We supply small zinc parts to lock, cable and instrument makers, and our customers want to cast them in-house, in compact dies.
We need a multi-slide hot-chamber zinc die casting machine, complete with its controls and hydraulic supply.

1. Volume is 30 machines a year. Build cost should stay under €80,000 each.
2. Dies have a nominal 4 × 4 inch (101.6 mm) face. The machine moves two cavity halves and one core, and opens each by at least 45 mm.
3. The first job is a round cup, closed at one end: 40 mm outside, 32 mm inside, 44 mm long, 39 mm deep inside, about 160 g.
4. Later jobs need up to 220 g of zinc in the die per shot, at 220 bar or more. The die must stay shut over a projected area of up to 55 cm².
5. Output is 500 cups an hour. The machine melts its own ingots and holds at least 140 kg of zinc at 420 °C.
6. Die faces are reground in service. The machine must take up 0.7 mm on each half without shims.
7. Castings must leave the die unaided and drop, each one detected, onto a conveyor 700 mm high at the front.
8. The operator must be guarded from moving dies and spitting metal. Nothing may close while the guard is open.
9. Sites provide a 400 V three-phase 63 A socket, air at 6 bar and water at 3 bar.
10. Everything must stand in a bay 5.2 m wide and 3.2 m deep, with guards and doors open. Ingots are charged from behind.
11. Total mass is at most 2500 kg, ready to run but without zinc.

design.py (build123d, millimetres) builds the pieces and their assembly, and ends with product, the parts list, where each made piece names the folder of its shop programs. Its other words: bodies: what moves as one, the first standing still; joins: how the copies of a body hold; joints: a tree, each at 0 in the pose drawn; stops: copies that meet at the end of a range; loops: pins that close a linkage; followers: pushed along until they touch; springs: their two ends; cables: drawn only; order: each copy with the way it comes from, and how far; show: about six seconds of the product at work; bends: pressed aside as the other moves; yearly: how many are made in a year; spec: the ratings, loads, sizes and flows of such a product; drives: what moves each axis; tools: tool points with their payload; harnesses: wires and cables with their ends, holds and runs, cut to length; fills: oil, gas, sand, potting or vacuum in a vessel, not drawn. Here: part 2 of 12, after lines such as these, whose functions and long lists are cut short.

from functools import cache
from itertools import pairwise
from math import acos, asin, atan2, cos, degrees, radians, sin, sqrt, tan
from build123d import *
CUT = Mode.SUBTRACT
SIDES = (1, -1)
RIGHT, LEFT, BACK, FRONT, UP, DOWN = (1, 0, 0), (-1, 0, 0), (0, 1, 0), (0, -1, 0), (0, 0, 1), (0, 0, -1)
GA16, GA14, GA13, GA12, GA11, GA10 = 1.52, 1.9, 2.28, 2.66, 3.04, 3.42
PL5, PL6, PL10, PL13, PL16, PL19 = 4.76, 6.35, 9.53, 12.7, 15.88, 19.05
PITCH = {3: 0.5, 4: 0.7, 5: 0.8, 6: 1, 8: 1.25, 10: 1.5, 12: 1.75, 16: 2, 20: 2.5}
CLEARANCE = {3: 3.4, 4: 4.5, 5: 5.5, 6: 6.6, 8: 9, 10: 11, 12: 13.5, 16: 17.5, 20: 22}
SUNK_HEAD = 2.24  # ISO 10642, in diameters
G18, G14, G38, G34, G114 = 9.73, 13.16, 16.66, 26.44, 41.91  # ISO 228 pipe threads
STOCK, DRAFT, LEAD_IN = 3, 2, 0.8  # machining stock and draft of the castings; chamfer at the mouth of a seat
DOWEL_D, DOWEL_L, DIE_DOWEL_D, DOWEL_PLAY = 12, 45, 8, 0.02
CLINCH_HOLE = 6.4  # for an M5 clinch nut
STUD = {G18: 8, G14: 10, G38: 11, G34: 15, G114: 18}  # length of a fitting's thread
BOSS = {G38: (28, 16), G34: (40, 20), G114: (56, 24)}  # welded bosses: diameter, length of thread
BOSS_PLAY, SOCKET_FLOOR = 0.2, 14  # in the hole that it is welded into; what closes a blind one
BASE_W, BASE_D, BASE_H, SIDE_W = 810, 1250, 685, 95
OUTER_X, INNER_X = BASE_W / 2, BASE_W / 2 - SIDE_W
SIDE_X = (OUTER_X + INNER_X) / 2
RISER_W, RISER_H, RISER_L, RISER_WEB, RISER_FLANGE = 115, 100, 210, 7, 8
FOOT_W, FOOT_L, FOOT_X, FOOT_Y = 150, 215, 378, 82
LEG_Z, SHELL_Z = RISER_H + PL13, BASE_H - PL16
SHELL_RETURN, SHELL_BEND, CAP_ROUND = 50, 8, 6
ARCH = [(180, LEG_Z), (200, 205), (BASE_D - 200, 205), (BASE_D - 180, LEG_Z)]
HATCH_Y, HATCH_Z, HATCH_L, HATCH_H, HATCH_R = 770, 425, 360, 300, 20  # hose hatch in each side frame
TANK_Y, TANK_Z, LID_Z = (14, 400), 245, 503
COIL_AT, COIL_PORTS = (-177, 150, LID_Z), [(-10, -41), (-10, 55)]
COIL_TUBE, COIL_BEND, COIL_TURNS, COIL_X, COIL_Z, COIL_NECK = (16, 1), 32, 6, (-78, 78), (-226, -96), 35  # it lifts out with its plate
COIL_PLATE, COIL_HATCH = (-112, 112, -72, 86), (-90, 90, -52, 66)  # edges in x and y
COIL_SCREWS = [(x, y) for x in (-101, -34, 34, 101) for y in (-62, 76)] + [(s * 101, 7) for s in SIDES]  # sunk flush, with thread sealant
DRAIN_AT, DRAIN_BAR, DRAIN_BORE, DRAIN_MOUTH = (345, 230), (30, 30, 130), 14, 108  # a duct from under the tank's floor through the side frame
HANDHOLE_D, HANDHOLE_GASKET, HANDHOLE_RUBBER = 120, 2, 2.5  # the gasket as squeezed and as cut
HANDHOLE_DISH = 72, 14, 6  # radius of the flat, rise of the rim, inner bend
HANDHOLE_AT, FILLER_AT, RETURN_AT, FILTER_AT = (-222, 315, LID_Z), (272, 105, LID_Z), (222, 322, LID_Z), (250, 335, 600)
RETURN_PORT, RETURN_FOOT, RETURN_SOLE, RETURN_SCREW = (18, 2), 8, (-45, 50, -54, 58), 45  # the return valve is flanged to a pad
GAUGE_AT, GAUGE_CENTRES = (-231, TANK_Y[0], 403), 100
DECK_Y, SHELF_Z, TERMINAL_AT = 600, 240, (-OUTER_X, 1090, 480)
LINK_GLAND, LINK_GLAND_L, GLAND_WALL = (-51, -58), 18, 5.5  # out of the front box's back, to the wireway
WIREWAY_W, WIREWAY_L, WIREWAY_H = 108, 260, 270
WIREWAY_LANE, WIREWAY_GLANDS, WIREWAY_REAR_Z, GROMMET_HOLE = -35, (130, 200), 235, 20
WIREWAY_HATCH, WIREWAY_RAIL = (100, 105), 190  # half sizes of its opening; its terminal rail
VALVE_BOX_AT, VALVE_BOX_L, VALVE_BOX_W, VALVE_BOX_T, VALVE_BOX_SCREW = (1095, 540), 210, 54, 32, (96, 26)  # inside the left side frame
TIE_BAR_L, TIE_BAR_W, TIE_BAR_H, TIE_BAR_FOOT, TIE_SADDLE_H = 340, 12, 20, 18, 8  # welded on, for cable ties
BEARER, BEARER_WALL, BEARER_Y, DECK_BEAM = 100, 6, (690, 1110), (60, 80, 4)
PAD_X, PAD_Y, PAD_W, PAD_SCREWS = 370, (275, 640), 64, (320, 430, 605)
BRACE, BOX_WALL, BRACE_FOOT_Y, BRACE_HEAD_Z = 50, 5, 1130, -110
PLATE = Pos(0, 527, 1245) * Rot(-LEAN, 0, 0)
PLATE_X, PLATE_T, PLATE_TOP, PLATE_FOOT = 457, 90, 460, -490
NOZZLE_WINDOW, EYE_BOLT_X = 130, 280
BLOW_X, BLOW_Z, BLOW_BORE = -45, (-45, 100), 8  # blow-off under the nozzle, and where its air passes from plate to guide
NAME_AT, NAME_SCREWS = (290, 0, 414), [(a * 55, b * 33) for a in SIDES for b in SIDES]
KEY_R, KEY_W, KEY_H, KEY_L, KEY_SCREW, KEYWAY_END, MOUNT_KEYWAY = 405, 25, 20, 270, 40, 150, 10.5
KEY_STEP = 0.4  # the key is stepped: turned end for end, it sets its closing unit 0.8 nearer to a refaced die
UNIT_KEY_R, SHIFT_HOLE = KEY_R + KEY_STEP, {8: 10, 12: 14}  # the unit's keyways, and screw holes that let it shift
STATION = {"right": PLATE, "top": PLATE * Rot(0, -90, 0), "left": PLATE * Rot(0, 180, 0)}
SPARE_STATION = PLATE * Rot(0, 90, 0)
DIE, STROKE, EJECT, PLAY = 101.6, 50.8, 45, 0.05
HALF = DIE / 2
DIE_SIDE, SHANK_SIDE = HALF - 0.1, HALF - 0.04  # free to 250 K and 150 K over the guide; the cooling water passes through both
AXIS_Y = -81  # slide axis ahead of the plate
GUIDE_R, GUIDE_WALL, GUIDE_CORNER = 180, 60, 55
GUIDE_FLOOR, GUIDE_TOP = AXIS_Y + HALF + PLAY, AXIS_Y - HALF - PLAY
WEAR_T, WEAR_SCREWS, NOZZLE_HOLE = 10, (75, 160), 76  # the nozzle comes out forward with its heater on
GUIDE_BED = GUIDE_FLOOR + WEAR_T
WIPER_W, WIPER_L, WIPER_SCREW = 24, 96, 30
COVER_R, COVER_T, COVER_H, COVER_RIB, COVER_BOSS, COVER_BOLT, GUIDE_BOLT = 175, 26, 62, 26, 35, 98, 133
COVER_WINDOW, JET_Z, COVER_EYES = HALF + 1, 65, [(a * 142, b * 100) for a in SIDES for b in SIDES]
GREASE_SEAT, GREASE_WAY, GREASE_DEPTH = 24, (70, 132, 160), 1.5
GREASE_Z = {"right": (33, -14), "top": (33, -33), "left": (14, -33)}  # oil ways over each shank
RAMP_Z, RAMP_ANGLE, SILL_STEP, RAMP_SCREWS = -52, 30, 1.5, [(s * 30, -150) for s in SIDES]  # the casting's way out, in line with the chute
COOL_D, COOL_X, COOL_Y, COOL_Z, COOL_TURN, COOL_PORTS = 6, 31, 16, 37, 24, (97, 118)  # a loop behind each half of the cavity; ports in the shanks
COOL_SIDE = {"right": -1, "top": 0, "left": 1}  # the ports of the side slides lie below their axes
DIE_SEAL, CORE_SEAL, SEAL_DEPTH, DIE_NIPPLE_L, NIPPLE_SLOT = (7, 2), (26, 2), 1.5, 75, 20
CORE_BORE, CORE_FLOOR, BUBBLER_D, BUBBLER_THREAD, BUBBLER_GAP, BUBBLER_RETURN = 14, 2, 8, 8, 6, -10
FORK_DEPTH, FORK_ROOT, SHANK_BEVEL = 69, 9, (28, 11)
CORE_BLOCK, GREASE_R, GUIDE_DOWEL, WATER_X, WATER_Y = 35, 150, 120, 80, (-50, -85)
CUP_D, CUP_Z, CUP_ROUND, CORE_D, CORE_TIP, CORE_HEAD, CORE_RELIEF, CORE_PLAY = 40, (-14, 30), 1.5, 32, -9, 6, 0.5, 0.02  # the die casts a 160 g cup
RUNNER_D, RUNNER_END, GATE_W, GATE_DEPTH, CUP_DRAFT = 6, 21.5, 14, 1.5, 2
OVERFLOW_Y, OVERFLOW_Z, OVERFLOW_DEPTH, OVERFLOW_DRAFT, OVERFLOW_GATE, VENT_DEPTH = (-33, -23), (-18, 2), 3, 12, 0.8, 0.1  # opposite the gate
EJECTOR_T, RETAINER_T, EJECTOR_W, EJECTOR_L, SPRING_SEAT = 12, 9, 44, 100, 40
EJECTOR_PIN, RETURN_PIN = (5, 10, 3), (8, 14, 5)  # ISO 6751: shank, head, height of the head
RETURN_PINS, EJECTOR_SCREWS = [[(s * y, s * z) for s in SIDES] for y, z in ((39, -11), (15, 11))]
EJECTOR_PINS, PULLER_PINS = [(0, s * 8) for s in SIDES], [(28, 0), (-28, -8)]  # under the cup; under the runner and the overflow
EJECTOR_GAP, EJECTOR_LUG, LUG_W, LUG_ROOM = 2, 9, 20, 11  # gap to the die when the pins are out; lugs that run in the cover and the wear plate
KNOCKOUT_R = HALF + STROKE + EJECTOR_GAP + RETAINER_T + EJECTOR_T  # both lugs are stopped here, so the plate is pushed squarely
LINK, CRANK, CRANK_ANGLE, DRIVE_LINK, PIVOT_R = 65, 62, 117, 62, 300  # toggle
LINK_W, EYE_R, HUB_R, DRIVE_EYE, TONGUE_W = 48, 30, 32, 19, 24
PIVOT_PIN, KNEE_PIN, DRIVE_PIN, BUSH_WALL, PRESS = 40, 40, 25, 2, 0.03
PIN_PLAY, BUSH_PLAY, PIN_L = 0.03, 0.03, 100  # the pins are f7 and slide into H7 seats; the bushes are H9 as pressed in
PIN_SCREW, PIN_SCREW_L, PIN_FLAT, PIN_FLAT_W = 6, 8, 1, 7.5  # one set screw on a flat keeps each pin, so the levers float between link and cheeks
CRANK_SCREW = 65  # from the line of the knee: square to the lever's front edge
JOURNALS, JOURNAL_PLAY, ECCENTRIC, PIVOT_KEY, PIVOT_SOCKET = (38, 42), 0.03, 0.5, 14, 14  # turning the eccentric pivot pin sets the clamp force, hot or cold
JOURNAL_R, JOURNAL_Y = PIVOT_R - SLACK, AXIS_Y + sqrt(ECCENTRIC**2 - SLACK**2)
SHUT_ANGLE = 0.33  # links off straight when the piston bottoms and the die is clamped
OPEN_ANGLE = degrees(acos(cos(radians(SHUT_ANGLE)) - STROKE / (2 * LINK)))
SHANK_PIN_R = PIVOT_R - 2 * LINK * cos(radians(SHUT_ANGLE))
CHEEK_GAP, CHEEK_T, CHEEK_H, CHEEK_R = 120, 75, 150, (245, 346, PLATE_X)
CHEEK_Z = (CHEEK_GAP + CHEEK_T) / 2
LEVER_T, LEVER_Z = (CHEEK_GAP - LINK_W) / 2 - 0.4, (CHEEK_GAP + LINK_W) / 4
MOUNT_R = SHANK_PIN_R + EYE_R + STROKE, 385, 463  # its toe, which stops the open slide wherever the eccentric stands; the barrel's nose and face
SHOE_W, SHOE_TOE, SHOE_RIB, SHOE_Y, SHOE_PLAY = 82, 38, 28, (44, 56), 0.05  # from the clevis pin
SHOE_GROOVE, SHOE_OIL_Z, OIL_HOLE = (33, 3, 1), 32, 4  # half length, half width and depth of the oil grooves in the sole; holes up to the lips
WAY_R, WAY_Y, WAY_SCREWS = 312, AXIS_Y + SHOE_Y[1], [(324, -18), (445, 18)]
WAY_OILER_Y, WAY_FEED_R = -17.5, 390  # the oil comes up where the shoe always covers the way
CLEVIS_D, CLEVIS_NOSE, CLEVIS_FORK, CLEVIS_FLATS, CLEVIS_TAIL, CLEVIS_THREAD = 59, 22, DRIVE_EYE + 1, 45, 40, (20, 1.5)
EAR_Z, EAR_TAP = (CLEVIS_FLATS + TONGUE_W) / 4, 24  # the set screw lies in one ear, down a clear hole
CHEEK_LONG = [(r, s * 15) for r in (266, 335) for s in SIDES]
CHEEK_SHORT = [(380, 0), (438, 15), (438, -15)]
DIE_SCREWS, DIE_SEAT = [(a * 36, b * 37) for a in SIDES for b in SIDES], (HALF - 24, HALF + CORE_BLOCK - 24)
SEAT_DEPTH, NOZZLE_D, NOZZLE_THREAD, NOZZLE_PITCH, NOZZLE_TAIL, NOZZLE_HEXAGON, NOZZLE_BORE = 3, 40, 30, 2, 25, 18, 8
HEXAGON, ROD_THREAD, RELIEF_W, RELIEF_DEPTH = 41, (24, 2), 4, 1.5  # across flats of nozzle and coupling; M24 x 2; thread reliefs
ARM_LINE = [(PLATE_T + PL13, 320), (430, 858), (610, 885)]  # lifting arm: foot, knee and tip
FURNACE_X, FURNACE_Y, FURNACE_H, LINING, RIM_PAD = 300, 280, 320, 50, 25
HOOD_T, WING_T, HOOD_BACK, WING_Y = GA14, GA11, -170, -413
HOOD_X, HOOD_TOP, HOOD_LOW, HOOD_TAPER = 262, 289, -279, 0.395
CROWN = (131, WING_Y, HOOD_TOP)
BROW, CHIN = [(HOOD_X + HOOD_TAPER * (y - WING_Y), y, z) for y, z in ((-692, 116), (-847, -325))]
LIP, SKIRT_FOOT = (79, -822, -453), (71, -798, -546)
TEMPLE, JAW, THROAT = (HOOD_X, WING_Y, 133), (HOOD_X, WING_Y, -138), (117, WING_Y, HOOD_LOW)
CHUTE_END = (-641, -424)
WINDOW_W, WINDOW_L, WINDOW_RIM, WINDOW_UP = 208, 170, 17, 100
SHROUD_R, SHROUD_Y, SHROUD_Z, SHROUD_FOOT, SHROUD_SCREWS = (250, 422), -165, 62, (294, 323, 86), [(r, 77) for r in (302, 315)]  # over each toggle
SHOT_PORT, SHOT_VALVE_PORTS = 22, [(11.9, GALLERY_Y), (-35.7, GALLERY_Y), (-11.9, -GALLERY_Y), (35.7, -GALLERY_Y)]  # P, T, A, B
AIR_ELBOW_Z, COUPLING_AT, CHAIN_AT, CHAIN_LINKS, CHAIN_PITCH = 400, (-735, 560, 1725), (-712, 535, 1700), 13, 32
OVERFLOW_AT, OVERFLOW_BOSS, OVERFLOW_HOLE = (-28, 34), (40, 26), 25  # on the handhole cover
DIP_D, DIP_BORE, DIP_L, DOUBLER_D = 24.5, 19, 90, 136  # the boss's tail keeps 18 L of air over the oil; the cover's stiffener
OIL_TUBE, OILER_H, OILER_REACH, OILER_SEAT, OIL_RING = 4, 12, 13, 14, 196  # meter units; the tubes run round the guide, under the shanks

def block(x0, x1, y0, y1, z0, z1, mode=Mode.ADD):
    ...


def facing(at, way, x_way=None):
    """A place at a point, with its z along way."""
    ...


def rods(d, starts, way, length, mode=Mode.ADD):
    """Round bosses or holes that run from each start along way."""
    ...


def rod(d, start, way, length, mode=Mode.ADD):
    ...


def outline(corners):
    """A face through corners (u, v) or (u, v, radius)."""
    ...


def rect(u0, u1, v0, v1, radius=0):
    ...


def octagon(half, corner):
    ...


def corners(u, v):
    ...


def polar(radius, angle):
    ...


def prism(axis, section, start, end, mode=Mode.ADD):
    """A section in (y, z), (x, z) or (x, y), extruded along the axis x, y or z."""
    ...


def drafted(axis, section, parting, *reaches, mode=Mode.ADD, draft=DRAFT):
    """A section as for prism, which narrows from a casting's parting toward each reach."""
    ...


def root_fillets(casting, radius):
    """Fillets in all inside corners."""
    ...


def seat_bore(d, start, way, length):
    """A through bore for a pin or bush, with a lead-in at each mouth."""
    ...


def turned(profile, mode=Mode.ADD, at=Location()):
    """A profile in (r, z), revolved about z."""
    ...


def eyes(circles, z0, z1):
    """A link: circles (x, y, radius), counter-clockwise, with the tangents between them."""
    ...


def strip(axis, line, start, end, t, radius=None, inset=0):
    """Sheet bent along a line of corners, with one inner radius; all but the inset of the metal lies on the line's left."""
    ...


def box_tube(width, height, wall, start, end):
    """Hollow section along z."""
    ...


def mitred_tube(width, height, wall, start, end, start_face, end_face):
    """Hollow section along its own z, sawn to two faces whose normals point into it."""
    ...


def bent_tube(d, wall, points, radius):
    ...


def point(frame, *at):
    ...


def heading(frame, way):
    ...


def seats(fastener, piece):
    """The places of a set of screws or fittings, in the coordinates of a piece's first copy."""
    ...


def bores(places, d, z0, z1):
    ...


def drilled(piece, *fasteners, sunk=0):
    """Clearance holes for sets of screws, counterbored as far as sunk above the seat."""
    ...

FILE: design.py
def tapped(piece, *fasteners):
    """Tapped holes for sets of screws, three pitches deeper than their tips."""
    for name in fasteners:
        _, d, length, _ = SCREWS[name]
        bores(seats(name, piece), d, -length - 3 * PITCH[d], 0)


def clinch_holes(piece, nuts):
    bores(seats(nuts, piece), CLINCH_HOLE, -4, 0)


def boss_holes(piece, bosses, thread, t):
    bores(seats(bosses, piece), BOSS[thread][0] + BOSS_PLAY, -t, 0)


def welded_boss(thread, length=None, floor=0):
    """Tapped, and welded flush into its plate."""
    d, deep = BOSS[thread]
    with BuildPart() as boss:
        rod(d, (0, 0, 0), DOWN, (length or deep) + floor)
        rod(thread, (0, 0, 0), DOWN, length or deep, CUT)
    return boss.part


def ramp_z(y):
    """Height of the slope that the casting slides down."""
    return RAMP_Z + (y - GUIDE_FLOOR) * tan(radians(RAMP_ANGLE))


def toggle(angle):
    """Slide, knee, crank and clevis pins of a closing unit whose links stand at an angle to the slide."""
    pivot = Vector(PIVOT_R, AXIS_Y)
    knee, crank = pivot - polar(LINK, angle), pivot - polar(CRANK, angle + CRANK_ANGLE)
    clevis = Vector(crank.X + sqrt(DRIVE_LINK**2 - (crank.Y - AXIS_Y) ** 2), AXIS_Y)
    return Vector(2 * knee.X - PIVOT_R, AXIS_Y), knee, crank, clevis


PIVOT_AT = Vector(PIVOT_R, AXIS_Y)
SLIDE_AT, KNEE_AT, CRANK_AT, CLEVIS_AT = toggle(OPEN_ANGLE)
ROD_STROKE = CLEVIS_AT.X - toggle(SHUT_ANGLE)[3].X
BRACE_ENDS = (0, BRACE_FOOT_Y, BASE_H + PL13), point(PLATE, 0, PLATE_T + PL13, BRACE_HEAD_Z)
ARM_FOOT, ARM_KNEE, ARM_TIP = [Vector(0, y, z) for y, z in ARM_LINE]
ARM_MITRE = (ARM_KNEE - ARM_FOOT).normalized() + (ARM_TIP - ARM_KNEE).normalized()
CHUTE_NORMAL = (Vector(THROAT) - Vector(CHIN)).cross(Vector(LIP) - Vector(CHIN))
SPOUT = (CHIN[0] - CHUTE_NORMAL.dot(Vector(CHIN[0], *CHUTE_END) - Vector(CHIN)) / CHUTE_NORMAL.X, *CHUTE_END)
CHUTE_SIDES = [PLATE * facing(*[(s * v.X, v.Y, v.Z) for v in (Vector(CHIN), CHUTE_NORMAL * s, Vector(THROAT) - Vector(CHIN))]) * Pos(0, 0, -s * HOOD_T / 2)
               for s in SIDES]
BROW_SLOPE = Vector(0, CROWN[1] - BROW[1], CROWN[2] - BROW[2]).normalized()
WINDOW = PLATE * facing(Vector(0, *BROW[1:]) + BROW_SLOPE * WINDOW_UP, Vector(RIGHT).cross(BROW_SLOPE), RIGHT)
FACE = PLATE * facing((0, *BROW[1:]), (0, CHIN[2] - BROW[2], BROW[1] - CHIN[1]), RIGHT)  # inside of the hood's front, y up it
CHIN_FACE = PLATE * facing((0, *CHIN[1:]), (0, LIP[2] - CHIN[2], CHIN[1] - LIP[1]), RIGHT)
JAW_RUN, JAW_NORMAL = (Vector(JAW) + Vector(THROAT)) / 2 - Vector(CHIN), (Vector(THROAT) - Vector(CHIN)).cross(Vector(JAW) - Vector(CHIN))
JAWS = [PLATE * facing(*[(s * v.X, v.Y, v.Z) for v in (Vector(CHIN), JAW_NORMAL, JAW_RUN)]) for s in SIDES]
FLANKS = [PLATE * facing((s * HOOD_X, WING_Y, 0), (s, -HOOD_TAPER, 0), (HOOD_TAPER, s, 0)) for s in SIDES]


# ---------------------------------------------------------------- base


def make_riser():
    with BuildPart() as riser:
        toe, web, flange = RISER_W / 2, RISER_WEB / 2, RISER_FLANGE
        half = [(toe, 0), (toe, flange), (web, flange), (web, RISER_H - flange), (toe, RISER_H - flange), (toe, RISER_H)]
        prism("x", half + [(-y, z) for y, z in half[::-1]], -RISER_L / 2, RISER_L / 2)
    return riser.part


def make_foot_plate():
    with BuildPart() as foot:
        prism("z", rect(-FOOT_W / 2, FOOT_W / 2, -FOOT_L / 2, FOOT_L / 2, 6), -PL13 / 2, PL13 / 2)
        rod(18, (50, -50, -PL13), UP, 2 * PL13, CUT)  # anchor hole
    return foot.part


def side_openings(x0, x1):
    prism("x", [ARCH[0], (*ARCH[1], 10), (*ARCH[2], 10), ARCH[3]], x0, x1, CUT)
    prism("x", rect(HATCH_Y - HATCH_L / 2, HATCH_Y + HATCH_L / 2, HATCH_Z - HATCH_H / 2, HATCH_Z + HATCH_H / 2, HATCH_R), x0, x1, CUT)


def drain_passage(x0, x1):
    (y, z), (wide, high) = DRAIN_AT, [(size + BOSS_PLAY) / 2 for size in DRAIN_BAR[:2]]
    block(x0, x1, y - wide, y + wide, z - high, z + high, CUT)


@cache
def side_shell():
    with BuildPart() as shell:
        line = [(INNER_X, SHELL_RETURN), (INNER_X, 0), (OUTER_X, 0), (OUTER_X, BASE_D), (INNER_X, BASE_D), (INNER_X, BASE_D - SHELL_RETURN)]
        strip("z", line, LEG_Z, SHELL_Z, PL6, SHELL_BEND)
        side_openings(SIDE_X, OUTER_X)
    return shell.part


def make_right_side_shell():
    with BuildPart() as shell:
        add(side_shell())
        boss_holes("Right side shell", "Wall socket", G38, PL6)
        boss_holes("Right side shell", "Large wall socket", G34, PL6)
        drain_passage(SIDE_X, OUTER_X)
        tapped("Right side shell", "Service unit screw", "Water valve screw")
    return shell.part


def make_left_side_shell():
    with BuildPart() as shell:
        mirror(side_shell(), Plane.YZ)
        tapped("Left side shell", "Wireway rail screw", "Earth screw", "Lubricator bracket screw", "Terminal box screw")
    return shell.part


def make_inner_plate():
    with BuildPart() as plate:
        block(-PL6 / 2, PL6 / 2, SHELL_RETURN, BASE_D - SHELL_RETURN, LEG_Z, SHELL_Z)
        side_openings(-PL6, PL6)
        drain_passage(-PL6, PL6)  # on the left it vents the frame
        y, z = VALVE_BOX_AT
        rods(4, [(-PL6, y + s * VALVE_BOX_SCREW[0], z) for s in SIDES], RIGHT, 2 * PL6, CUT)  # M4 for the valve box, on either side
    return plate.part


def make_arch_strip():
    with BuildPart() as arch:
        strip("x", ARCH, PL6 - SIDE_W / 2, SIDE_W / 2 - PL6, PL5, 10)
    return arch.part


def make_hatch_liner():
    with BuildPart() as liner:
        line = [(-HATCH_L / 2, 0), (-HATCH_L / 2, HATCH_H / 2), (HATCH_L / 2, HATCH_H / 2), (HATCH_L / 2, 0)]
        strip("x", line, PL6 - SIDE_W / 2, SIDE_W / 2 - PL6, GA11, HATCH_R)
    return liner.part


def make_side_cap():
    with BuildPart() as cap:
        prism("z", rect(-SIDE_W / 2, SIDE_W / 2, 0, BASE_D, SHELL_BEND + PL6), 0, PL16)
        fillet(cap.edges().group_by(Axis.Z)[-1], CAP_ROUND)
        tapped("Side cap", "Brace foot screw")
        rods(12, [(s * (PAD_X - SIDE_X), y, 0) for s in SIDES for y in PAD_SCREWS], UP, PL16, CUT)  # M12 for either side; the pad covers the spare row
    return cap.part


def make_deck():
    with BuildPart() as deck:
        block(-INNER_X, INNER_X, 0, BASE_D - DECK_Y - 20, 0, PL6)
    return deck.part


def make_deck_beam():
    with BuildPart() as beam:
        box_tube(*DECK_BEAM, -INNER_X, INNER_X)
    return beam.part


def make_furnace_bearer():
    with BuildPart() as bearer:
        box_tube(BEARER, BEARER, BEARER_WALL, -FURNACE_X - 30, FURNACE_X + 30)
        tapped("Furnace bearer", "Furnace screw")
    return bearer.part


def make_valve_shelf():
    with BuildPart() as shelf:
        block(-INNER_X, INNER_X, 0, BASE_D - DECK_Y - 60, -PL6, 0)
        drilled("Valve shelf", "Manifold screw")
    return shelf.part


def make_tank_trough():
    front, back = TANK_Y
    with BuildPart() as trough:
        strip("x", [(front, LID_Z - PL5), (front, TANK_Z), (back, TANK_Z), (back, LID_Z - PL5)], -INNER_X, INNER_X, PL5)
        gauge_holes("Tank trough", "Sight gauge", GAUGE_CENTRES)
        boss_holes("Tank trough", "Bulb boss", G34, PL5)
        boss_holes("Tank trough", "Large tank boss", G114, PL5)
        rod(DRAIN_BORE, (OUTER_X - DRAIN_MOUTH, DRAIN_AT[0], TANK_Z), UP, PL5, CUT)
    return trough.part


def make_drain_duct():
    """Its x points up, to the tank's floor."""
    wide, high, long = DRAIN_BAR
    with BuildPart() as duct:
        block(-high / 2, high / 2, -wide / 2, wide / 2, -long, 0)
        rod(G38, (0, 0, 0), DOWN, BOSS[G38][1], CUT)  # G3/8
        rod(DRAIN_BORE, (0, 0, 0), DOWN, DRAIN_MOUTH + 8, CUT)
        rod(DRAIN_BORE - 2, (0, 0, -DRAIN_MOUTH), RIGHT, high / 2, CUT)
    return duct.part


def gauge_holes(piece, gauge, centres):
    bores([place * Pos(0, s * centres / 2) for place in seats(gauge, piece) for s in SIDES], 10, -PL6, 0)


def make_tank_lid():
    with BuildPart() as lid:
        strip("x", [(TANK_Y[1] + 5, LID_Z), (2, LID_Z), (2, LID_Z - 32)], -INNER_X, INNER_X, PL5, 6)
        x, y, z = COIL_AT
        prism("z", [(x + u, y + v, r) for u, v, r in rect(*COIL_HATCH, 4)], z - PL5, z, CUT)
        tapped("Tank lid", "Coil screw")
        rod(HANDHOLE_D, HANDHOLE_AT, DOWN, PL5, CUT)
        boss_holes("Tank lid", "Filler boss", G34, PL5)
        rod(SHOT_PORT, Vector(RETURN_AT) + RETURN_PORT, DOWN, PL5, CUT)
    return lid.part


def make_tank_boss():
    """Long enough for a fitting from each side."""
    return welded_boss(G34, 2 * BOSS[G34][1])


def make_large_tank_boss():
    return welded_boss(G114)


def make_wall_socket():
    """Blind: it caps one leg of a water fitting, and carries it."""
    return welded_boss(G38, floor=SOCKET_FLOOR)


def make_large_wall_socket():
    return welded_boss(G34, floor=SOCKET_FLOOR)


def make_return_pad():
    with BuildPart() as pad:
        prism("z", rect(*RETURN_SOLE, 6), 0, PL13)
        rod(SHOT_PORT, RETURN_PORT, UP, PL13, CUT)
        bores(seats("Return valve screw", "Return pad"), 8, -RETURN_FOOT - PL13, 0)  # M8
    return pad.part


def make_coil_plate():
    with BuildPart() as plate:
        prism("z", rect(*COIL_PLATE, 4), 0, PL5)
        rods(G14, COIL_PORTS, UP, PL5, CUT)
        with Locations(*raised(COIL_SCREWS, PL5)):
            CounterSinkHole(CLEARANCE[5] / 2, SUNK_HEAD * 5 / 2, counter_sink_angle=90)
    return plate.part


def make_coil_gasket():
    half = HANDHOLE_RUBBER / 2
    with BuildPart() as gasket:
        prism("z", rect(*COIL_PLATE, 4), -half, half)
        prism("z", rect(*COIL_HATCH, 4), -half, half, CUT)
        rods(CLEARANCE[5], raised(COIL_SCREWS, -half), UP, 2 * half, CUT)
    return gasket.part


def coil_path():
    """Upright turns under the oil, wound from one port to the other."""
    (x, front), (_, back) = COIL_PORTS
    (left, right), (low, high) = COIL_X, COIL_Z
    lanes = [front + (back - front) * k / (COIL_TURNS - 1) for k in range(COIL_TURNS)]
    turns = [corner for y in lanes for corner in ((right, y, high), (right, y, low), (left, y, low), (left, y, high))]
    return [(x, front, 0), (x, front, -COIL_NECK), *turns, (x, back, -COIL_NECK), (x, back, 0)]


def make_cooling_coil():
    with BuildPart() as coil:
        bent_tube(*COIL_TUBE, coil_path(), COIL_BEND)
    return coil.part


def make_handhole_gasket():
    return ring(HANDHOLE_D, HANDHOLE_D + 18, -HANDHOLE_RUBBER / 2, HANDHOLE_RUBBER / 2)


def make_handhole_cover():
    flat, rim, r = HANDHOLE_DISH
    with BuildPart() as cover:
        turned([(0, 0), (flat, 0, r + GA14), (flat + rim, rim), (flat + rim - GA14 / sqrt(2), rim + GA14 / sqrt(2)),
                (flat - GA14 * tan(radians(22.5)), GA14, r), (0, GA14)])
        drilled("Handhole cover", "Handhole bolt")
        rod(OVERFLOW_HOLE, OVERFLOW_AT, UP, GA14, CUT)
    return cover.part


def make_overflow_boss():
    d, length = OVERFLOW_BOSS
    with BuildPart() as boss:
        turned([(G34 / 2, 0), (d / 2, 0), (d / 2, -length), (DIP_D / 2, -length), (DIP_D / 2, -length - DIP_L), (DIP_BORE / 2, -length - DIP_L),
                (DIP_BORE / 2, -STUD[G34] - 6), (G34 / 2, -STUD[G34] - 6)])  # G3/4
    return boss.part


def make_handhole_doubler():
    with BuildPart() as doubler:
        rod(DOUBLER_D, (0, 0, 0), UP, PL6)
        drilled("Handhole doubler", "Handhole bolt")
        rod(OVERFLOW_HOLE, OVERFLOW_AT, UP, PL6, CUT)
    return doubler.part


def make_handhole_bar():
    with BuildPart() as bar:
        block(-75, 75, -15, 15, PL5 - PL16, 0)
        block(-55, 55, -15, 15, 0, PL5 + HANDHOLE_GASKET)
        tapped("Handhole bar", "Handhole bolt")
    return bar.part


def make_box_plate():
    with BuildPart() as plate:
        prism("y", rect(-76, 76, -112, 134, 4), -PL6, 0)
        tapped("Box plate", "Junction box screw")
        rods(7, [(s * 55, 0, 120) for s in SIDES], FRONT, PL6, CUT)
        rod(GROMMET_HOLE, (LINK_GLAND[0], 0, LINK_GLAND[1]), FRONT, PL6, CUT)
    return plate.part


def make_wireway():
    with BuildPart() as way:
        strip("z", [(0, WIREWAY_L), (-WIREWAY_W, WIREWAY_L), (-WIREWAY_W, 0), (0, 0)], 0, WIREWAY_H, GA13)
        y, z = WIREWAY_HATCH  # reaches the terminals
        prism("x", rect(WIREWAY_L / 2 - y, WIREWAY_L / 2 + y, WIREWAY_H / 2 - z, WIREWAY_H / 2 + z, 5), -WIREWAY_W, GA13 - WIREWAY_W, CUT)
        tapped("Wireway", "Wireway screw")
        bores(seats("Wireway gland", "Wireway")[-1:], DEVICE_HOLE, -GA13, 0)
        bores(seats("Wireway grommet", "Wireway"), GROMMET_HOLE, 0, GA13)
    return way.part


def make_wireway_cover():
    x, y = [half + 20 for half in WIREWAY_HATCH]
    with BuildPart() as cover:
        prism("z", rect(-x, x, -y, y, 5), 0, GA13)
        drilled("Wireway cover", "Wireway screw")
    return cover.part


def make_wireway_end():
    with BuildPart() as plate:
        prism("z", [(0, 0), (0, WIREWAY_L), (-WIREWAY_W, WIREWAY_L, 2 * GA13), (-WIREWAY_W, 0, 2 * GA13)], 0, GA13)
        rods(DEVICE_HOLE, [(WIREWAY_LANE, y, 0) for y in WIREWAY_GLANDS], UP, GA13, CUT)
    return plate.part


def tie_bridge(length, width, height, foot, t):
    with BuildPart() as bridge:
        half = [(length / 2 - foot, height - t), (length / 2 - foot, 0), (length / 2, 0)]
        strip("y", [(-x, z) for x, z in half[::-1]] + half, -width / 2, width / 2, t)
    return bridge.part


def make_tie_bar():
    return tie_bridge(TIE_BAR_L, TIE_BAR_W, TIE_BAR_H, TIE_BAR_FOOT, GA13)


def make_sill_pad():
    with BuildPart() as pad:
        prism("z", rect(-PAD_W / 2, PAD_W / 2, *PAD_Y, 3), 0, PL19)
        drilled("Sill pad", "Sill pad screw")
        bores(seats("Sill pad screw", "Sill pad"), 26, 0, PL19)
    return pad.part


def make_sill():
    (_, y0, z0), (_, y1, z1) = point(PLATE, 0, 0, PLATE_FOOT), point(PLATE, 0, PLATE_T, PLATE_FOOT)
    with BuildPart() as sill:
        prism("x", [(y0, BASE_H + PL19), (y1, BASE_H + PL19), (y1, z1), (y0, z0)], -OUTER_X, OUTER_X)
        drilled("Sill", "Sill screw", sunk=35)
    return sill.part


def keyways():
    """Sections in (x, z) of the four stations' keyways; the top one ends before the name plate."""
    near, far, over = KEY_R - KEY_W / 2, KEY_R + KEY_W / 2, KEY_W
    return [rect(near, far, PLATE_FOOT - over, PLATE_TOP + over), rect(-far, -near, PLATE_FOOT - over, PLATE_TOP + over),
            rect(-PLATE_X - over, PLATE_X + over, -far, -near), [(-PLATE_X - over, near), (KEYWAY_END, near, 10), (KEYWAY_END, far, 10), (-PLATE_X - over, far)]]


def nozzle_window():
    return rect(-NOZZLE_WINDOW / 2, NOZZLE_WINDOW / 2, -NOZZLE_WINDOW / 2, NOZZLE_WINDOW / 2, 20)

def make_main_plate():
    with BuildPart() as plate:
        block(-PLATE_X, PLATE_X, 0, PLATE_T, PLATE_FOOT, PLATE_TOP)
        prism("y", nozzle_window(), 0, PLATE_T, CUT)
        for keyway in keyways():
            prism("y", keyway, 0, KEY_H / 2, CUT)
        tapped("Main plate", "Sill screw", "Plate pad screw", "Guide screw", "Cheek long screw", "Cheek short screw", "Key screw", "Bracket screw",
               "Nozzle cylinder screw", "Hinge screw", "Rail screw", "Water block screw", "Air post screw", "Lock post screw", "Name plate screw",
               "Sensor box screw", "Earth screw", "Fence screw", "Shield screw", "Mount screw", "Way screw")
        bores(seats("Guide dowel", "Main plate") + seats("Bracket dowel", "Main plate"), DOWEL_D - PRESS, 0, DOWEL_L)
        bores(seats("Buffer post", "Main plate"), 12, -26, 0)
        spare = PLATE.inverse() * SPARE_STATION
        bores([spare * facing((r, 0, s * CHEEK_Z + z), FRONT) for r, z in CHEEK_LONG + CHEEK_SHORT for s in SIDES], 12, -25, 0)
        rods(20, [(s * EYE_BOLT_X, PLATE_T / 2, PLATE_TOP) for s in SIDES], DOWN, 38, CUT)  # M20 for eye bolts
        bores(seats("Air elbow", "Main plate"), G34, -19, 0)
        bores(seats("Air plug", "Main plate")[:1], G18, -11, 0)
        rod(BLOW_BORE, (-PLATE_X, PLATE_T / 2, AIR_ELBOW_Z), RIGHT, PLATE_X + BLOW_X + 10, CUT)  # air to the blow-off
        rod(BLOW_BORE - 1, (BLOW_X, PLATE_T / 2, PLATE_TOP), DOWN, PLATE_TOP - BLOW_Z[1] + 10, CUT)
        rod(5, (BLOW_X, 0, BLOW_Z[1]), BACK, PLATE_T / 2, CUT)
    return plate.part


def make_brace():
    with BuildPart() as brace:
        mitred_tube(BRACE, BRACE, BOX_WALL, *BRACE_ENDS, UP, heading(PLATE, BACK))
    return brace.part


def make_brace_foot():
    with BuildPart() as foot:
        prism("z", rect(-26, 26, -55, 105, 4), 0, PL13)
        drilled("Brace foot", "Brace foot screw")
    return foot.part


def make_plate_pad():
    with BuildPart() as pad:
        prism("z", rect(-60, 60, -95, 95, 6), 0, PL13)
        drilled("Plate pad", "Plate pad screw")
    return pad.part


def make_name_plate():
    with BuildPart() as plate:
        prism("z", rect(-61, 61, -39, 39, 3), 0, GA16)
        rods(CLEARANCE[4], NAME_SCREWS, UP, GA16, CUT)
    return plate.part


# ---------------------------------------------------------------- die end


def guide_corners():
    """Sections in (x, z) of the corners that are cut down to seat the guide's screws."""
    wall, far = HALF + GUIDE_WALL, GUIDE_R + 40
    return [[(a * wall, b * wall, 16), (a * far, b * wall), (a * far, b * far), (a * wall, b * far)] for a, b in corners(1, 1)]


def make_cross_guide():
    channel = HALF + PLAY
    with BuildPart() as guide:
        prism("y", octagon(GUIDE_R, GUIDE_CORNER), GUIDE_TOP, 0)
        block(-GUIDE_R, GUIDE_R, GUIDE_TOP, GUIDE_BED, -channel, channel, CUT)
        block(-channel, channel, GUIDE_TOP, GUIDE_BED, -GUIDE_R, GUIDE_R, CUT)
        for corner in guide_corners():
            prism("y", corner, GUIDE_TOP, GUIDE_FLOOR, CUT)
        rod(NOZZLE_HOLE, (0, 0, 0), FRONT, -GUIDE_BED, CUT)
        drilled("Cross guide", "Guide screw")
        tapped("Cross guide", "Cover bolt", "Wear plate screw", "Wiper screw")
        bores(seats("Guide dowel", "Cross guide"), DOWEL_D + DOWEL_PLAY, 0, DOWEL_L + 5)
        rods(12, [(s * 88, AXIS_Y, GUIDE_R) for s in SIDES], DOWN, 26, CUT)  # M12 for eye bolts
        bores(seats("Guide nipple", "Cross guide"), G14, -14, 0)  # cooling water
        bores(seats("Guide nipple", "Cross guide"), 11, WATER_X - GUIDE_R - 6, 0)
        bores(seats("Water plug", "Cross guide"), 7, GUIDE_TOP - WATER_Y[0], 0)
        bores(seats("Water plug", "Cross guide") + seats("Air plug", "Cross guide")[1:], G18, -11, 0)
        rods(8, [(x, 0, z) for x, z in RAMP_SCREWS], FRONT, -GUIDE_BED, CUT)  # M8
        rod(7, (BLOW_X, GUIDE_BED / 2, GUIDE_R), DOWN, GUIDE_R - BLOW_Z[0] + 5, CUT)  # air comes in at the back and speeds the casting down the ramp
        rod(7, (-GUIDE_R, GUIDE_BED / 2, BLOW_Z[0]), RIGHT, GUIDE_R, CUT)
        rod(4.5, (BLOW_X, 0, BLOW_Z[1]), FRONT, -GUIDE_BED / 2, CUT)
        rod(11, (BLOW_X, 0, BLOW_Z[1]), FRONT, 1.5, CUT)
        rod(4.5, (EJECT - STROKE, GUIDE_BED, BLOW_Z[0]), BACK, -GUIDE_BED / 2, CUT)
    return guide.part


def make_channel_ramp():
    """Shuts the empty bottom channel, and turns the falling casting and any flash forward into the hood."""
    front = GUIDE_TOP + 0.2
    with BuildPart() as ramp:
        prism("x", [(GUIDE_BED, -GUIDE_R), (GUIDE_BED, RAMP_Z), (GUIDE_FLOOR, RAMP_Z), (front, ramp_z(front)), (front, -GUIDE_R)], -DIE_SIDE, DIE_SIDE)
        drilled("Channel ramp", "Ramp screw", sunk=75)
    return ramp.part


def lug_window():
    return rect(KNOCKOUT_R - 30, KNOCKOUT_R, -LUG_W / 2 - 7, LUG_W / 2 + 7, 6)


def make_wear_plate():
    with BuildPart() as plate:
        block(HALF + 2, GUIDE_R, GUIDE_FLOOR, GUIDE_BED, 0.3 - HALF, HALF - 0.3)
        prism("y", lug_window(), GUIDE_FLOOR, GUIDE_BED, CUT)
        drilled("Wear plate", "Wear plate screw", sunk=WEAR_T)
    return plate.part


def make_slide_wiper():
    with BuildPart() as wiper:
        prism("z", rect(-WIPER_L / 2, WIPER_L / 2, -WIPER_W / 2, WIPER_W / 2, 2), 0, GA16)
        drilled("Slide wiper", "Wiper screw")
    return wiper.part


def grease_ways(piece, nipple, depth):
    bores(seats(nipple, piece), 6, -9, 0)  # M6
    bores(seats(nipple, piece), 5, -depth, 0)


def cover_casting():
    """Parted at its back."""
    rim = [(*c, 20) for c in octagon(COVER_R, 75)]
    near, far, over = COVER_WINDOW, COVER_WINDOW + COVER_RIB, COVER_R + 20
    crest = [(-over, STOCK), (-over, -COVER_T - 4), (-far - 10, -COVER_H), (far + 10, -COVER_H), (over, -COVER_T - 4), (over, STOCK)]
    with BuildPart() as casting:
        block(-over - 10, over + 10, -COVER_T, STOCK, -over - 10, over + 10)
        for s in SIDES:
            drafted("y", rect(-over, over, s * near, s * far), -COVER_T, -COVER_H)
            drafted("y", rect(s * near, s * far, -over, over), -COVER_T, -COVER_H)
        for a, b in corners(1, 1):  # bolt bosses in the corners between the ribs
            drafted("y", [(a * (far - 10), b * (far - 10)), (a * (COVER_BOLT + 24), b * (far - 10)), (a * (COVER_BOLT + 24), b * (COVER_BOLT + 24), 24),
                          (a * (far - 10), b * (COVER_BOLT + 24))], -COVER_T, -COVER_BOSS - STOCK)
        root_fillets(casting, 4)
        prism("z", crest, -over, over, Mode.INTERSECT)
        prism("x", [(y, z) for z, y in crest], -over, over, Mode.INTERSECT)
        drafted("y", rim, STOCK, -COVER_H, mode=Mode.INTERSECT)
        mouths = [Pos(0, y) * (Plane.XZ * outline(rect(-half, half, ramp_z(GUIDE_TOP + y) - SILL_STEP, half, 6)))
                  for y, half in ((STOCK, COVER_WINDOW + 0.25), (-COVER_H, COVER_WINDOW + 2.5))]
        loft(mouths, ruled=True, mode=CUT)  # the window's sill carries the ramp's slope on
    return casting.part


def ejector_groove():
    """Its end stops the ejector plate."""
    return rect(-KNOCKOUT_R, 0, -19, 19, 8.5)


def at_station(side, section):
    """A section in a station's (x, z), turned into the plate's."""
    return [(*point(PLATE.inverse() * STATION[side], x, 0, z)[::2], r) for x, z, r in section]


def cover_grooves():
    """Two oil grooves over each shank; one near the middle starts beyond the ejector's groove."""
    long, short, outer = GREASE_WAY
    return [at_station(side, rect(long if abs(z) > LUG_W else short, outer, z - 4, z + 4, 3)) for side in STATION for z in GREASE_Z[side]]


def cover_slots():
    """The shanks' water nipples run in them."""
    half = NIPPLE_SLOT / 2
    return [at_station(side, rect(COOL_PORTS[0] - half, COVER_R + 30, s * COOL_Z - half, s * COOL_Z + half, 8.5)) for side, s in COOL_SIDE.items()]


def make_guide_cover():
    with BuildPart() as cover:
        add(cover_casting())
        block(-COVER_R, COVER_R, 0, STOCK, -COVER_R, COVER_R, CUT)
        prism("y", ejector_groove(), -LUG_ROOM, 0, CUT)
        drilled("Guide cover", "Cover bolt")
        bores(seats("Cover bolt", "Guide cover"), 36, 0, COVER_H)
        rods(8, [(x, 0, z) for x, z in COVER_EYES], FRONT, COVER_T, CUT)  # M8 for eye bolts
        bores(seats("Air jet", "Guide cover"), G14, -15, 0)
        bores(seats("Cover oiler", "Guide cover"), OILER_SEAT, 0, 5)
        grease_ways("Guide cover", "Cover oiler", GREASE_SEAT)
        for groove in cover_grooves():
            prism("y", groove, -GREASE_DEPTH, 0, CUT)
        for slot in cover_slots():
            prism("y", slot, -COVER_H, 0, CUT)
    return cover.part


def shank_fork():
    return rect(SHANK_PIN_R + EYE_R - FORK_DEPTH, SHANK_PIN_R + 3 * EYE_R, -LINK_W / 2 - 0.1, LINK_W / 2 + 0.1, FORK_ROOT)


def shank(piece, front):
    """A slide's shank, about its axis, with x = 0 on the nozzle when the die is shut."""
    end, side = SHANK_PIN_R + EYE_R, SHANK_SIDE
    prism("z", [(front, side), (front, -side), (end - SHANK_BEVEL[0], -side), (end, -SHANK_BEVEL[1]), (end, side)], -side, side)
    prism("y", shank_fork(), -HALF, HALF, CUT)
    seat_bore(KNEE_PIN, (SHANK_PIN_R, 0, -HALF), UP, DIE)
    rod(PIN_SCREW, (SHANK_PIN_R, 0, LEVER_Z), RIGHT, EYE_R, CUT)  # M6
    tapped(piece, "Die screw")
    bores(seats("Die dowel", piece), DIE_DOWEL_D - PRESS, 0, 24)
    bores(seats("Die nipple", piece), G18, -11, 0)


def shank_water(front, lanes, z):
    """Two drillings from the die's face, each met by a port from the cover's side."""
    for y, r in zip(lanes, COOL_PORTS):
        rod(COOL_D, (front, y, z), RIGHT, r - front + COOL_D - 1, CUT)
        rod(COOL_D - 1, (r, -HALF, z), BACK, HALF + y, CUT)


def side_shank(piece, side):
    z = COOL_SIDE[side] * COOL_Z
    shank(piece, HALF)
    shank_water(HALF, (-COOL_Y, COOL_Y), z)
    rods(DIE_SEAL[0] + 2 * DIE_SEAL[1], [(HALF, s * COOL_Y, z) for s in SIDES], RIGHT, SEAL_DEPTH, CUT)


def make_right_shank():
    with BuildPart() as slide:
        side_shank("Right shank", "right")
    return slide.part


def make_top_shank():
    with BuildPart() as slide:
        shank("Top shank", HALF + CORE_BLOCK)
        shank_water(HALF + CORE_BLOCK, (BUBBLER_RETURN, 0), 0)
        rod(BUBBLER_D, (HALF + CORE_BLOCK, 0, 0), RIGHT, BUBBLER_THREAD + 4, CUT)  # M8
    return slide.part


def ejector_slot():
    return rect(0, HALF + EJECTOR_GAP + RETAINER_T + EJECTOR_T + EJECT + 2, -EJECTOR_W / 2, EJECTOR_W / 2, FORK_ROOT)


def make_left_shank():
    with BuildPart() as slide:
        side_shank("Left shank", "left")
        prism("y", ejector_slot(), -HALF, HALF, CUT)
    return slide.part


def die_half(piece, up):
    """Half the cavity, the core's seat, the runner and the nozzle's seat lie in the face x = 0."""
    block(0, HALF, -DIE_SIDE, DIE_SIDE, -DIE_SIDE, DIE_SIDE)
    (low, high), r, runner, slope = CUP_Z, CUP_D / 2, RUNNER_D / 2, tan(radians(CUP_DRAFT))
    turned([(0, up * low), (r, up * (low + r * slope), CUP_ROUND), (r, up * high, CUP_ROUND), (0, up * (high + r * slope))], CUT, Rot(0, 0, 180))
    rod(CORE_D + PLAY, (0, 0, 0), (0, 0, up), HALF, CUT)
    turned([(0, RUNNER_END), (runner, RUNNER_END + 2), (runner, HALF - SEAT_DEPTH - 1), (4 + SEAT_DEPTH, HALF), (0, HALF)], CUT, facing((0, 0, 0), BACK))
    drilled(piece, "Die screw", sunk=DIE_SEAT[0])
    bores(seats("Die dowel", piece), DIE_DOWEL_D + DOWEL_PLAY, 0, 26)
    rods(COOL_D - 1, [(HALF, s * COOL_Y, -up * COOL_Z) for s in SIDES], LEFT, HALF - COOL_X, CUT)  # water: in and out at the back,
    rods(COOL_D, [(COOL_X, s * COOL_Y, -up * HALF) for s in SIDES], (0, 0, up), HALF + COOL_TURN + COOL_D - 1, CUT)  # up both sides of the cavity
    rod(COOL_D - 1, (COOL_X, -HALF, up * COOL_TURN), BACK, HALF + COOL_Y, CUT)  # and across
    bores(seats("Die plug", piece), G18, -10, 1)


def make_right_die():
    with BuildPart() as die:
        die_half("Right die", 1)
    return die.part


def gates():
    """Sections in (y, z) and depths of the gate, the overflow's gate and the vent, which points into the hood."""
    (far, near), z, wall = OVERFLOW_Y, sum(OVERFLOW_Z) / 2, CUP_D / 2 - 2
    return [(rect(wall, RUNNER_END + 3.5, -GATE_W / 2, GATE_W / 2, 1.5), GATE_DEPTH), (rect(near - 2, -wall, z - 6, z + 6, 1), OVERFLOW_GATE),
            (rect(-HALF - 2, far + 2, z - 5, z + 5, 1), VENT_DEPTH)]


def make_left_die():
    with BuildPart() as die:
        die_half("Left die", -1)
        drafted("x", rect(*OVERFLOW_Y, *OVERFLOW_Z, 3), 0, OVERFLOW_DEPTH, mode=CUT, draft=OVERFLOW_DRAFT)
        for section, depth in gates():
            prism("x", section, 0, depth, CUT)
        for (d, *_), places in ((EJECTOR_PIN, EJECTOR_PINS + PULLER_PINS), (RETURN_PIN, RETURN_PINS)):
            rods(d, [(0, y, z) for y, z in places], RIGHT, HALF, CUT)
        rods(13, [(HALF, y, z) for y, z in RETURN_PINS], LEFT, SPRING_SEAT, CUT)
    return die.part


def make_core_block():
    with BuildPart() as holder:
        block(DIE_SIDE, HALF + CORE_BLOCK, -DIE_SIDE, DIE_SIDE, -DIE_SIDE, DIE_SIDE)
        rod(CORE_D, (0, 0, 0), RIGHT, HALF + CORE_BLOCK, CUT)
        rod(CORE_D + 7, (HALF + CORE_BLOCK, 0, 0), LEFT, CORE_HEAD, CUT)
        drilled("Core block", "Die screw", sunk=12)
        bores(seats("Die dowel", "Core block"), DIE_DOWEL_D + DOWEL_PLAY, 0, 26)
    return holder.part


def make_core_pin():
    r, back = (CORE_D - CORE_PLAY) / 2, HALF + CORE_BLOCK
    head, neck = back - CORE_HEAD, r - CORE_RELIEF
    with BuildPart() as pin:
        turned([(0, CORE_TIP), (r - 0.7, CORE_TIP, 2), (r, CUP_Z[1]), (r, head - RELIEF_W), (neck, head - RELIEF_W), (neck, head),
                (r + 3, head), (r + 3, back), (0, back)])
        rod(CORE_BORE, (0, 0, back), DOWN, back - CORE_FLOOR, CUT)  # the bubbler's water comes back round its tube
        rod(CORE_SEAL[0] + 2 * CORE_SEAL[1], (0, 0, back), DOWN, SEAL_DEPTH, CUT)
    return pin.part


def make_ejector_plate():
    """With a lug at each end."""
    y, z, tip, lug = EJECTOR_L / 2 - 3, EJECTOR_W / 2 - 3.5, HALF + EJECTOR_LUG, LUG_W / 2
    half = [(y, -z, 2), (y, -lug, 6), (tip, -lug, 2), (tip, lug, 2), (y, lug, 6), (y, z, 2)]
    with BuildPart() as plate:
        prism("x", half + [(-u, -v, r) for u, v, r in half], RETAINER_T, RETAINER_T + EJECTOR_T)
        drilled("Ejector plate", "Ejector screw", sunk=EJECTOR_T)
    return plate.part


def make_ejector_retainer():
    y, z = EJECTOR_L / 2, EJECTOR_W / 2 - 0.25
    with BuildPart() as plate:
        prism("x", rect(-y, y, -z, z, 2), 0, RETAINER_T)
        for (d, head, high), places in ((EJECTOR_PIN, EJECTOR_PINS + PULLER_PINS), (RETURN_PIN, RETURN_PINS)):
            rods(d + 0.2, [(0, *at) for at in places], RIGHT, RETAINER_T, CUT)
            rods(head + 0.5, [(RETAINER_T, *at) for at in places], LEFT, high, CUT)
        tapped("Ejector retainer", "Ejector screw")
    return plate.part


def make_front_link():
    with BuildPart() as link:
        eyes([(0, 0, EYE_R), (LINK, 0, EYE_R)], -LINK_W / 2, LINK_W / 2)
        for x in (0, LINK):
            seat_bore(KNEE_PIN + 2 * BUSH_WALL, (x, 0, -LINK_W / 2), UP, LINK_W)
        bores(seats("Link oiler", "Front link"), 6, -EYE_R / 2, 0)  # M6
    return link.part


def make_toggle_lever():
    crank = polar(CRANK, CRANK_ANGLE)
    with BuildPart() as lever:
        eyes([(0, 0, HUB_R), (LINK, 0, EYE_R), (*crank, DRIVE_EYE + 1)], -LEVER_T / 2, LEVER_T / 2)
        for d, at in ((PIVOT_PIN + 2 * BUSH_WALL, (0, 0)), (KNEE_PIN, (LINK, 0)), (DRIVE_PIN, crank)):
            seat_bore(d, (*at, -LEVER_T / 2), UP, LEVER_T)
        for at, angle in (((LINK, 0), 0), (crank, CRANK_SCREW)):
            rod(PIN_SCREW, at, polar(1, angle), EYE_R, CUT)  # M6
    return lever.part


def make_drive_link():
    with BuildPart() as link:
        eyes([(0, 0, DRIVE_EYE), (DRIVE_LINK, 0, DRIVE_EYE)], -TONGUE_W / 2, TONGUE_W / 2)
        rod(2 * DRIVE_EYE, (0, 0, -LINK_W / 2), UP, LINK_W)
        for x, width in ((0, LINK_W), (DRIVE_LINK, TONGUE_W)):
            seat_bore(DRIVE_PIN + 2 * BUSH_WALL, (x, 0, -width / 2), UP, width)
    return link.part


def clevis_fork():
    """Section in (y, z)."""
    return rect(-CLEVIS_D, SHOE_RIB, -TONGUE_W / 2 - 0.1, TONGUE_W / 2 + 0.1, 8.5)


def shoe_grooves():
    """Sections in (x, z): one along the sole and one across it."""
    long, wide, _ = SHOE_GROOVE
    return [rect(-long, long, -wide, wide, 2.5), rect(-wide, wide, -SHOE_OIL_Z - wide, SHOE_OIL_Z + wide, 2.5)]


def make_clevis():
    """A crosshead, with its shoe square under the pin."""
    (top, sole), side, wing = SHOE_Y, CLEVIS_FLATS / 2, SHOE_W / 2
    with BuildPart() as clevis:
        rod(CLEVIS_D, (-CLEVIS_NOSE, 0, 0), RIGHT, CLEVIS_NOSE + CLEVIS_TAIL)
        block(-CLEVIS_NOSE, CLEVIS_TAIL, -CLEVIS_D, 0, -side, side, Mode.INTERSECT)
        prism("z", [(-CLEVIS_NOSE, 0), (CLEVIS_TAIL, 0), (CLEVIS_TAIL, top), (-SHOE_TOE, top), (-SHOE_TOE, SHOE_RIB), (-CLEVIS_NOSE, SHOE_RIB, 8)], -side, side)
        block(-SHOE_TOE, CLEVIS_TAIL, top, sole, -wing, wing)
        prism("x", clevis_fork(), -SHOE_TOE, CLEVIS_FORK, CUT)
        rod(DRIVE_PIN, (0, 0, -side), UP, CLEVIS_FLATS, CUT)
        rod(CLEVIS_THREAD[0], (CLEVIS_FORK, 0, 0), RIGHT, CLEVIS_TAIL, CUT)  # takes the rod
        rod(PIN_SCREW, (0, 0, EAR_Z), RIGHT, EAR_TAP, CUT)  # M6
        rod(CLEARANCE[PIN_SCREW], (EAR_TAP, 0, EAR_Z), RIGHT, CLEVIS_TAIL, CUT)
        for groove in shoe_grooves():
            prism("y", groove, sole - SHOE_GROOVE[2], sole, CUT)
        rods(OIL_HOLE, [(0, top, s * SHOE_OIL_Z) for s in SIDES], BACK, sole - top, CUT)
    return clevis.part


def way_keyway():
    """Clears the stepped key either way round."""
    return rect(KEY_R - KEY_W / 2 - 1, KEY_R + KEY_W / 2 + 1, -SHOE_W, SHOE_W)


def make_crosshead_way():
    with BuildPart() as way:
        block(WAY_R, MOUNT_R[-1], WAY_Y, 0, 0.2 - SHOE_W / 2, SHOE_W / 2 - 0.2)
        prism("y", way_keyway(), -MOUNT_KEYWAY, 0, CUT)
        drilled("Crosshead way", "Way screw", sunk=-WAY_Y)
        grease_ways("Crosshead way", "Way oiler", MOUNT_R[-1] - WAY_FEED_R + 4)
        rod(OIL_HOLE, (WAY_FEED_R, WAY_Y, 0), BACK, WAY_OILER_Y - WAY_Y, CUT)
    return way.part


def plain_pin(d, length):
    with BuildPart() as pin:
        Cylinder(d / 2, length)
        chamfer(pin.edges().filter_by(GeomType.CIRCLE), 1)
    return pin.part


def pivot_blank(middle):
    """About the axis of its two journals, with a diameter between them."""
    (small, large), gap, tip = [(d - JOURNAL_PLAY) / 2 for d in JOURNALS], CHEEK_GAP / 2, CHEEK_GAP / 2 + CHEEK_T
    with BuildPart() as blank:
        turned([(0, -tip), (small - 1, -tip), (small, 1 - tip), (small, -gap), (middle / 2, -gap), (middle / 2, gap), (large, gap), (large, tip - 1),
                (large - 1, tip), (0, tip)])
    return blank.part


def pivot_socket():
    return [(*polar((PIVOT_KEY + 0.1) / sqrt(3), 60 * k), 0.5) for k in range(6)]


def make_pivot_pin():
    """The levers ride on its eccentric middle."""
    tip = CHEEK_GAP / 2 + CHEEK_T
    with BuildPart() as pin:
        add(pivot_blank(JOURNALS[0]))
        rod(PIVOT_PIN - PIN_PLAY, (0, ECCENTRIC, -CHEEK_GAP / 2), UP, CHEEK_GAP)
        prism("z", pivot_socket(), tip - PIVOT_SOCKET, tip, CUT)
        grease_ways("Pivot pin", "Pivot oiler", tip + LEVER_Z + 5)
        rods(4, [(0, 0, s * LEVER_Z) for s in SIDES], BACK, PIVOT_PIN, CUT)  # where bending leaves the pin unstressed
    return pin.part


def make_pivot_sleeve():
    """Takes the pin's small journal, so that all cheeks are bored alike."""
    half = CHEEK_T / 2 - 2
    with BuildPart() as sleeve:
        turned(rect(JOURNALS[0] / 2, (JOURNALS[1] - JOURNAL_PLAY) / 2, -half, half))
    return sleeve.part


def toggle_pin(d, length, flat_z):
    r = (d - PIN_PLAY) / 2
    with BuildPart() as pin:
        add(plain_pin(2 * r, length))
        block(r - PIN_FLAT, d, -r, r, flat_z - PIN_FLAT_W / 2, flat_z + PIN_FLAT_W / 2, CUT)
    return pin.part


def make_knee_pin():
    return toggle_pin(KNEE_PIN, PIN_L, LEVER_Z)


def make_crank_pin():
    return toggle_pin(DRIVE_PIN, PIN_L, LEVER_Z)


def make_clevis_pin():
    return toggle_pin(DRIVE_PIN, CLEVIS_FLATS - 0.5, EAR_Z)


def make_cheek():
    inner, knee, outer = CHEEK_R
    with BuildPart() as cheek:
        prism("z", [(inner, 0), (inner, 30 - CHEEK_H), (inner + 6, -CHEEK_H), (knee, -CHEEK_H), (outer, -30), (outer, 0)], -CHEEK_T / 2, CHEEK_T / 2)
        block(UNIT_KEY_R - KEY_W / 2, UNIT_KEY_R + KEY_W / 2, -KEY_H / 2, 0, -CHEEK_T, CHEEK_T, CUT)
        seat_bore(JOURNALS[1], (JOURNAL_R, JOURNAL_Y, -CHEEK_T / 2), UP, CHEEK_T)
        rod(10, (JOURNAL_R, AXIS_Y, 0), FRONT, 45, CUT)  # M10 set screw on the pivot pin or its sleeve
        rod(11, (JOURNAL_R, AXIS_Y - 45, 0), FRONT, 40, CUT)
        rods(5, [(r, -CHEEK_H, s * (CHEEK_Z - z)) for r, z in SHROUD_SCREWS for s in SIDES], BACK, 10, CUT)  # M5
        drilled("Cheek", "Cheek long screw", "Cheek short screw", sunk=CHEEK_H)
        bores(seats("Cheek long screw", "Cheek") + seats("Cheek short screw", "Cheek"), SHIFT_HOLE[12], -CHEEK_H, 0)
    return cheek.part


def make_cheek_key():
    half = (KEY_W - 0.02) / 2
    with BuildPart() as key:
        for x, y in ((0, KEY_H / 2), (KEY_STEP, -KEY_H / 2)):
            block(x - half, x + half, 0, y, -KEY_L / 2, KEY_L / 2)
        drilled("Cheek key", "Key screw", sunk=KEY_H)
    return key.part
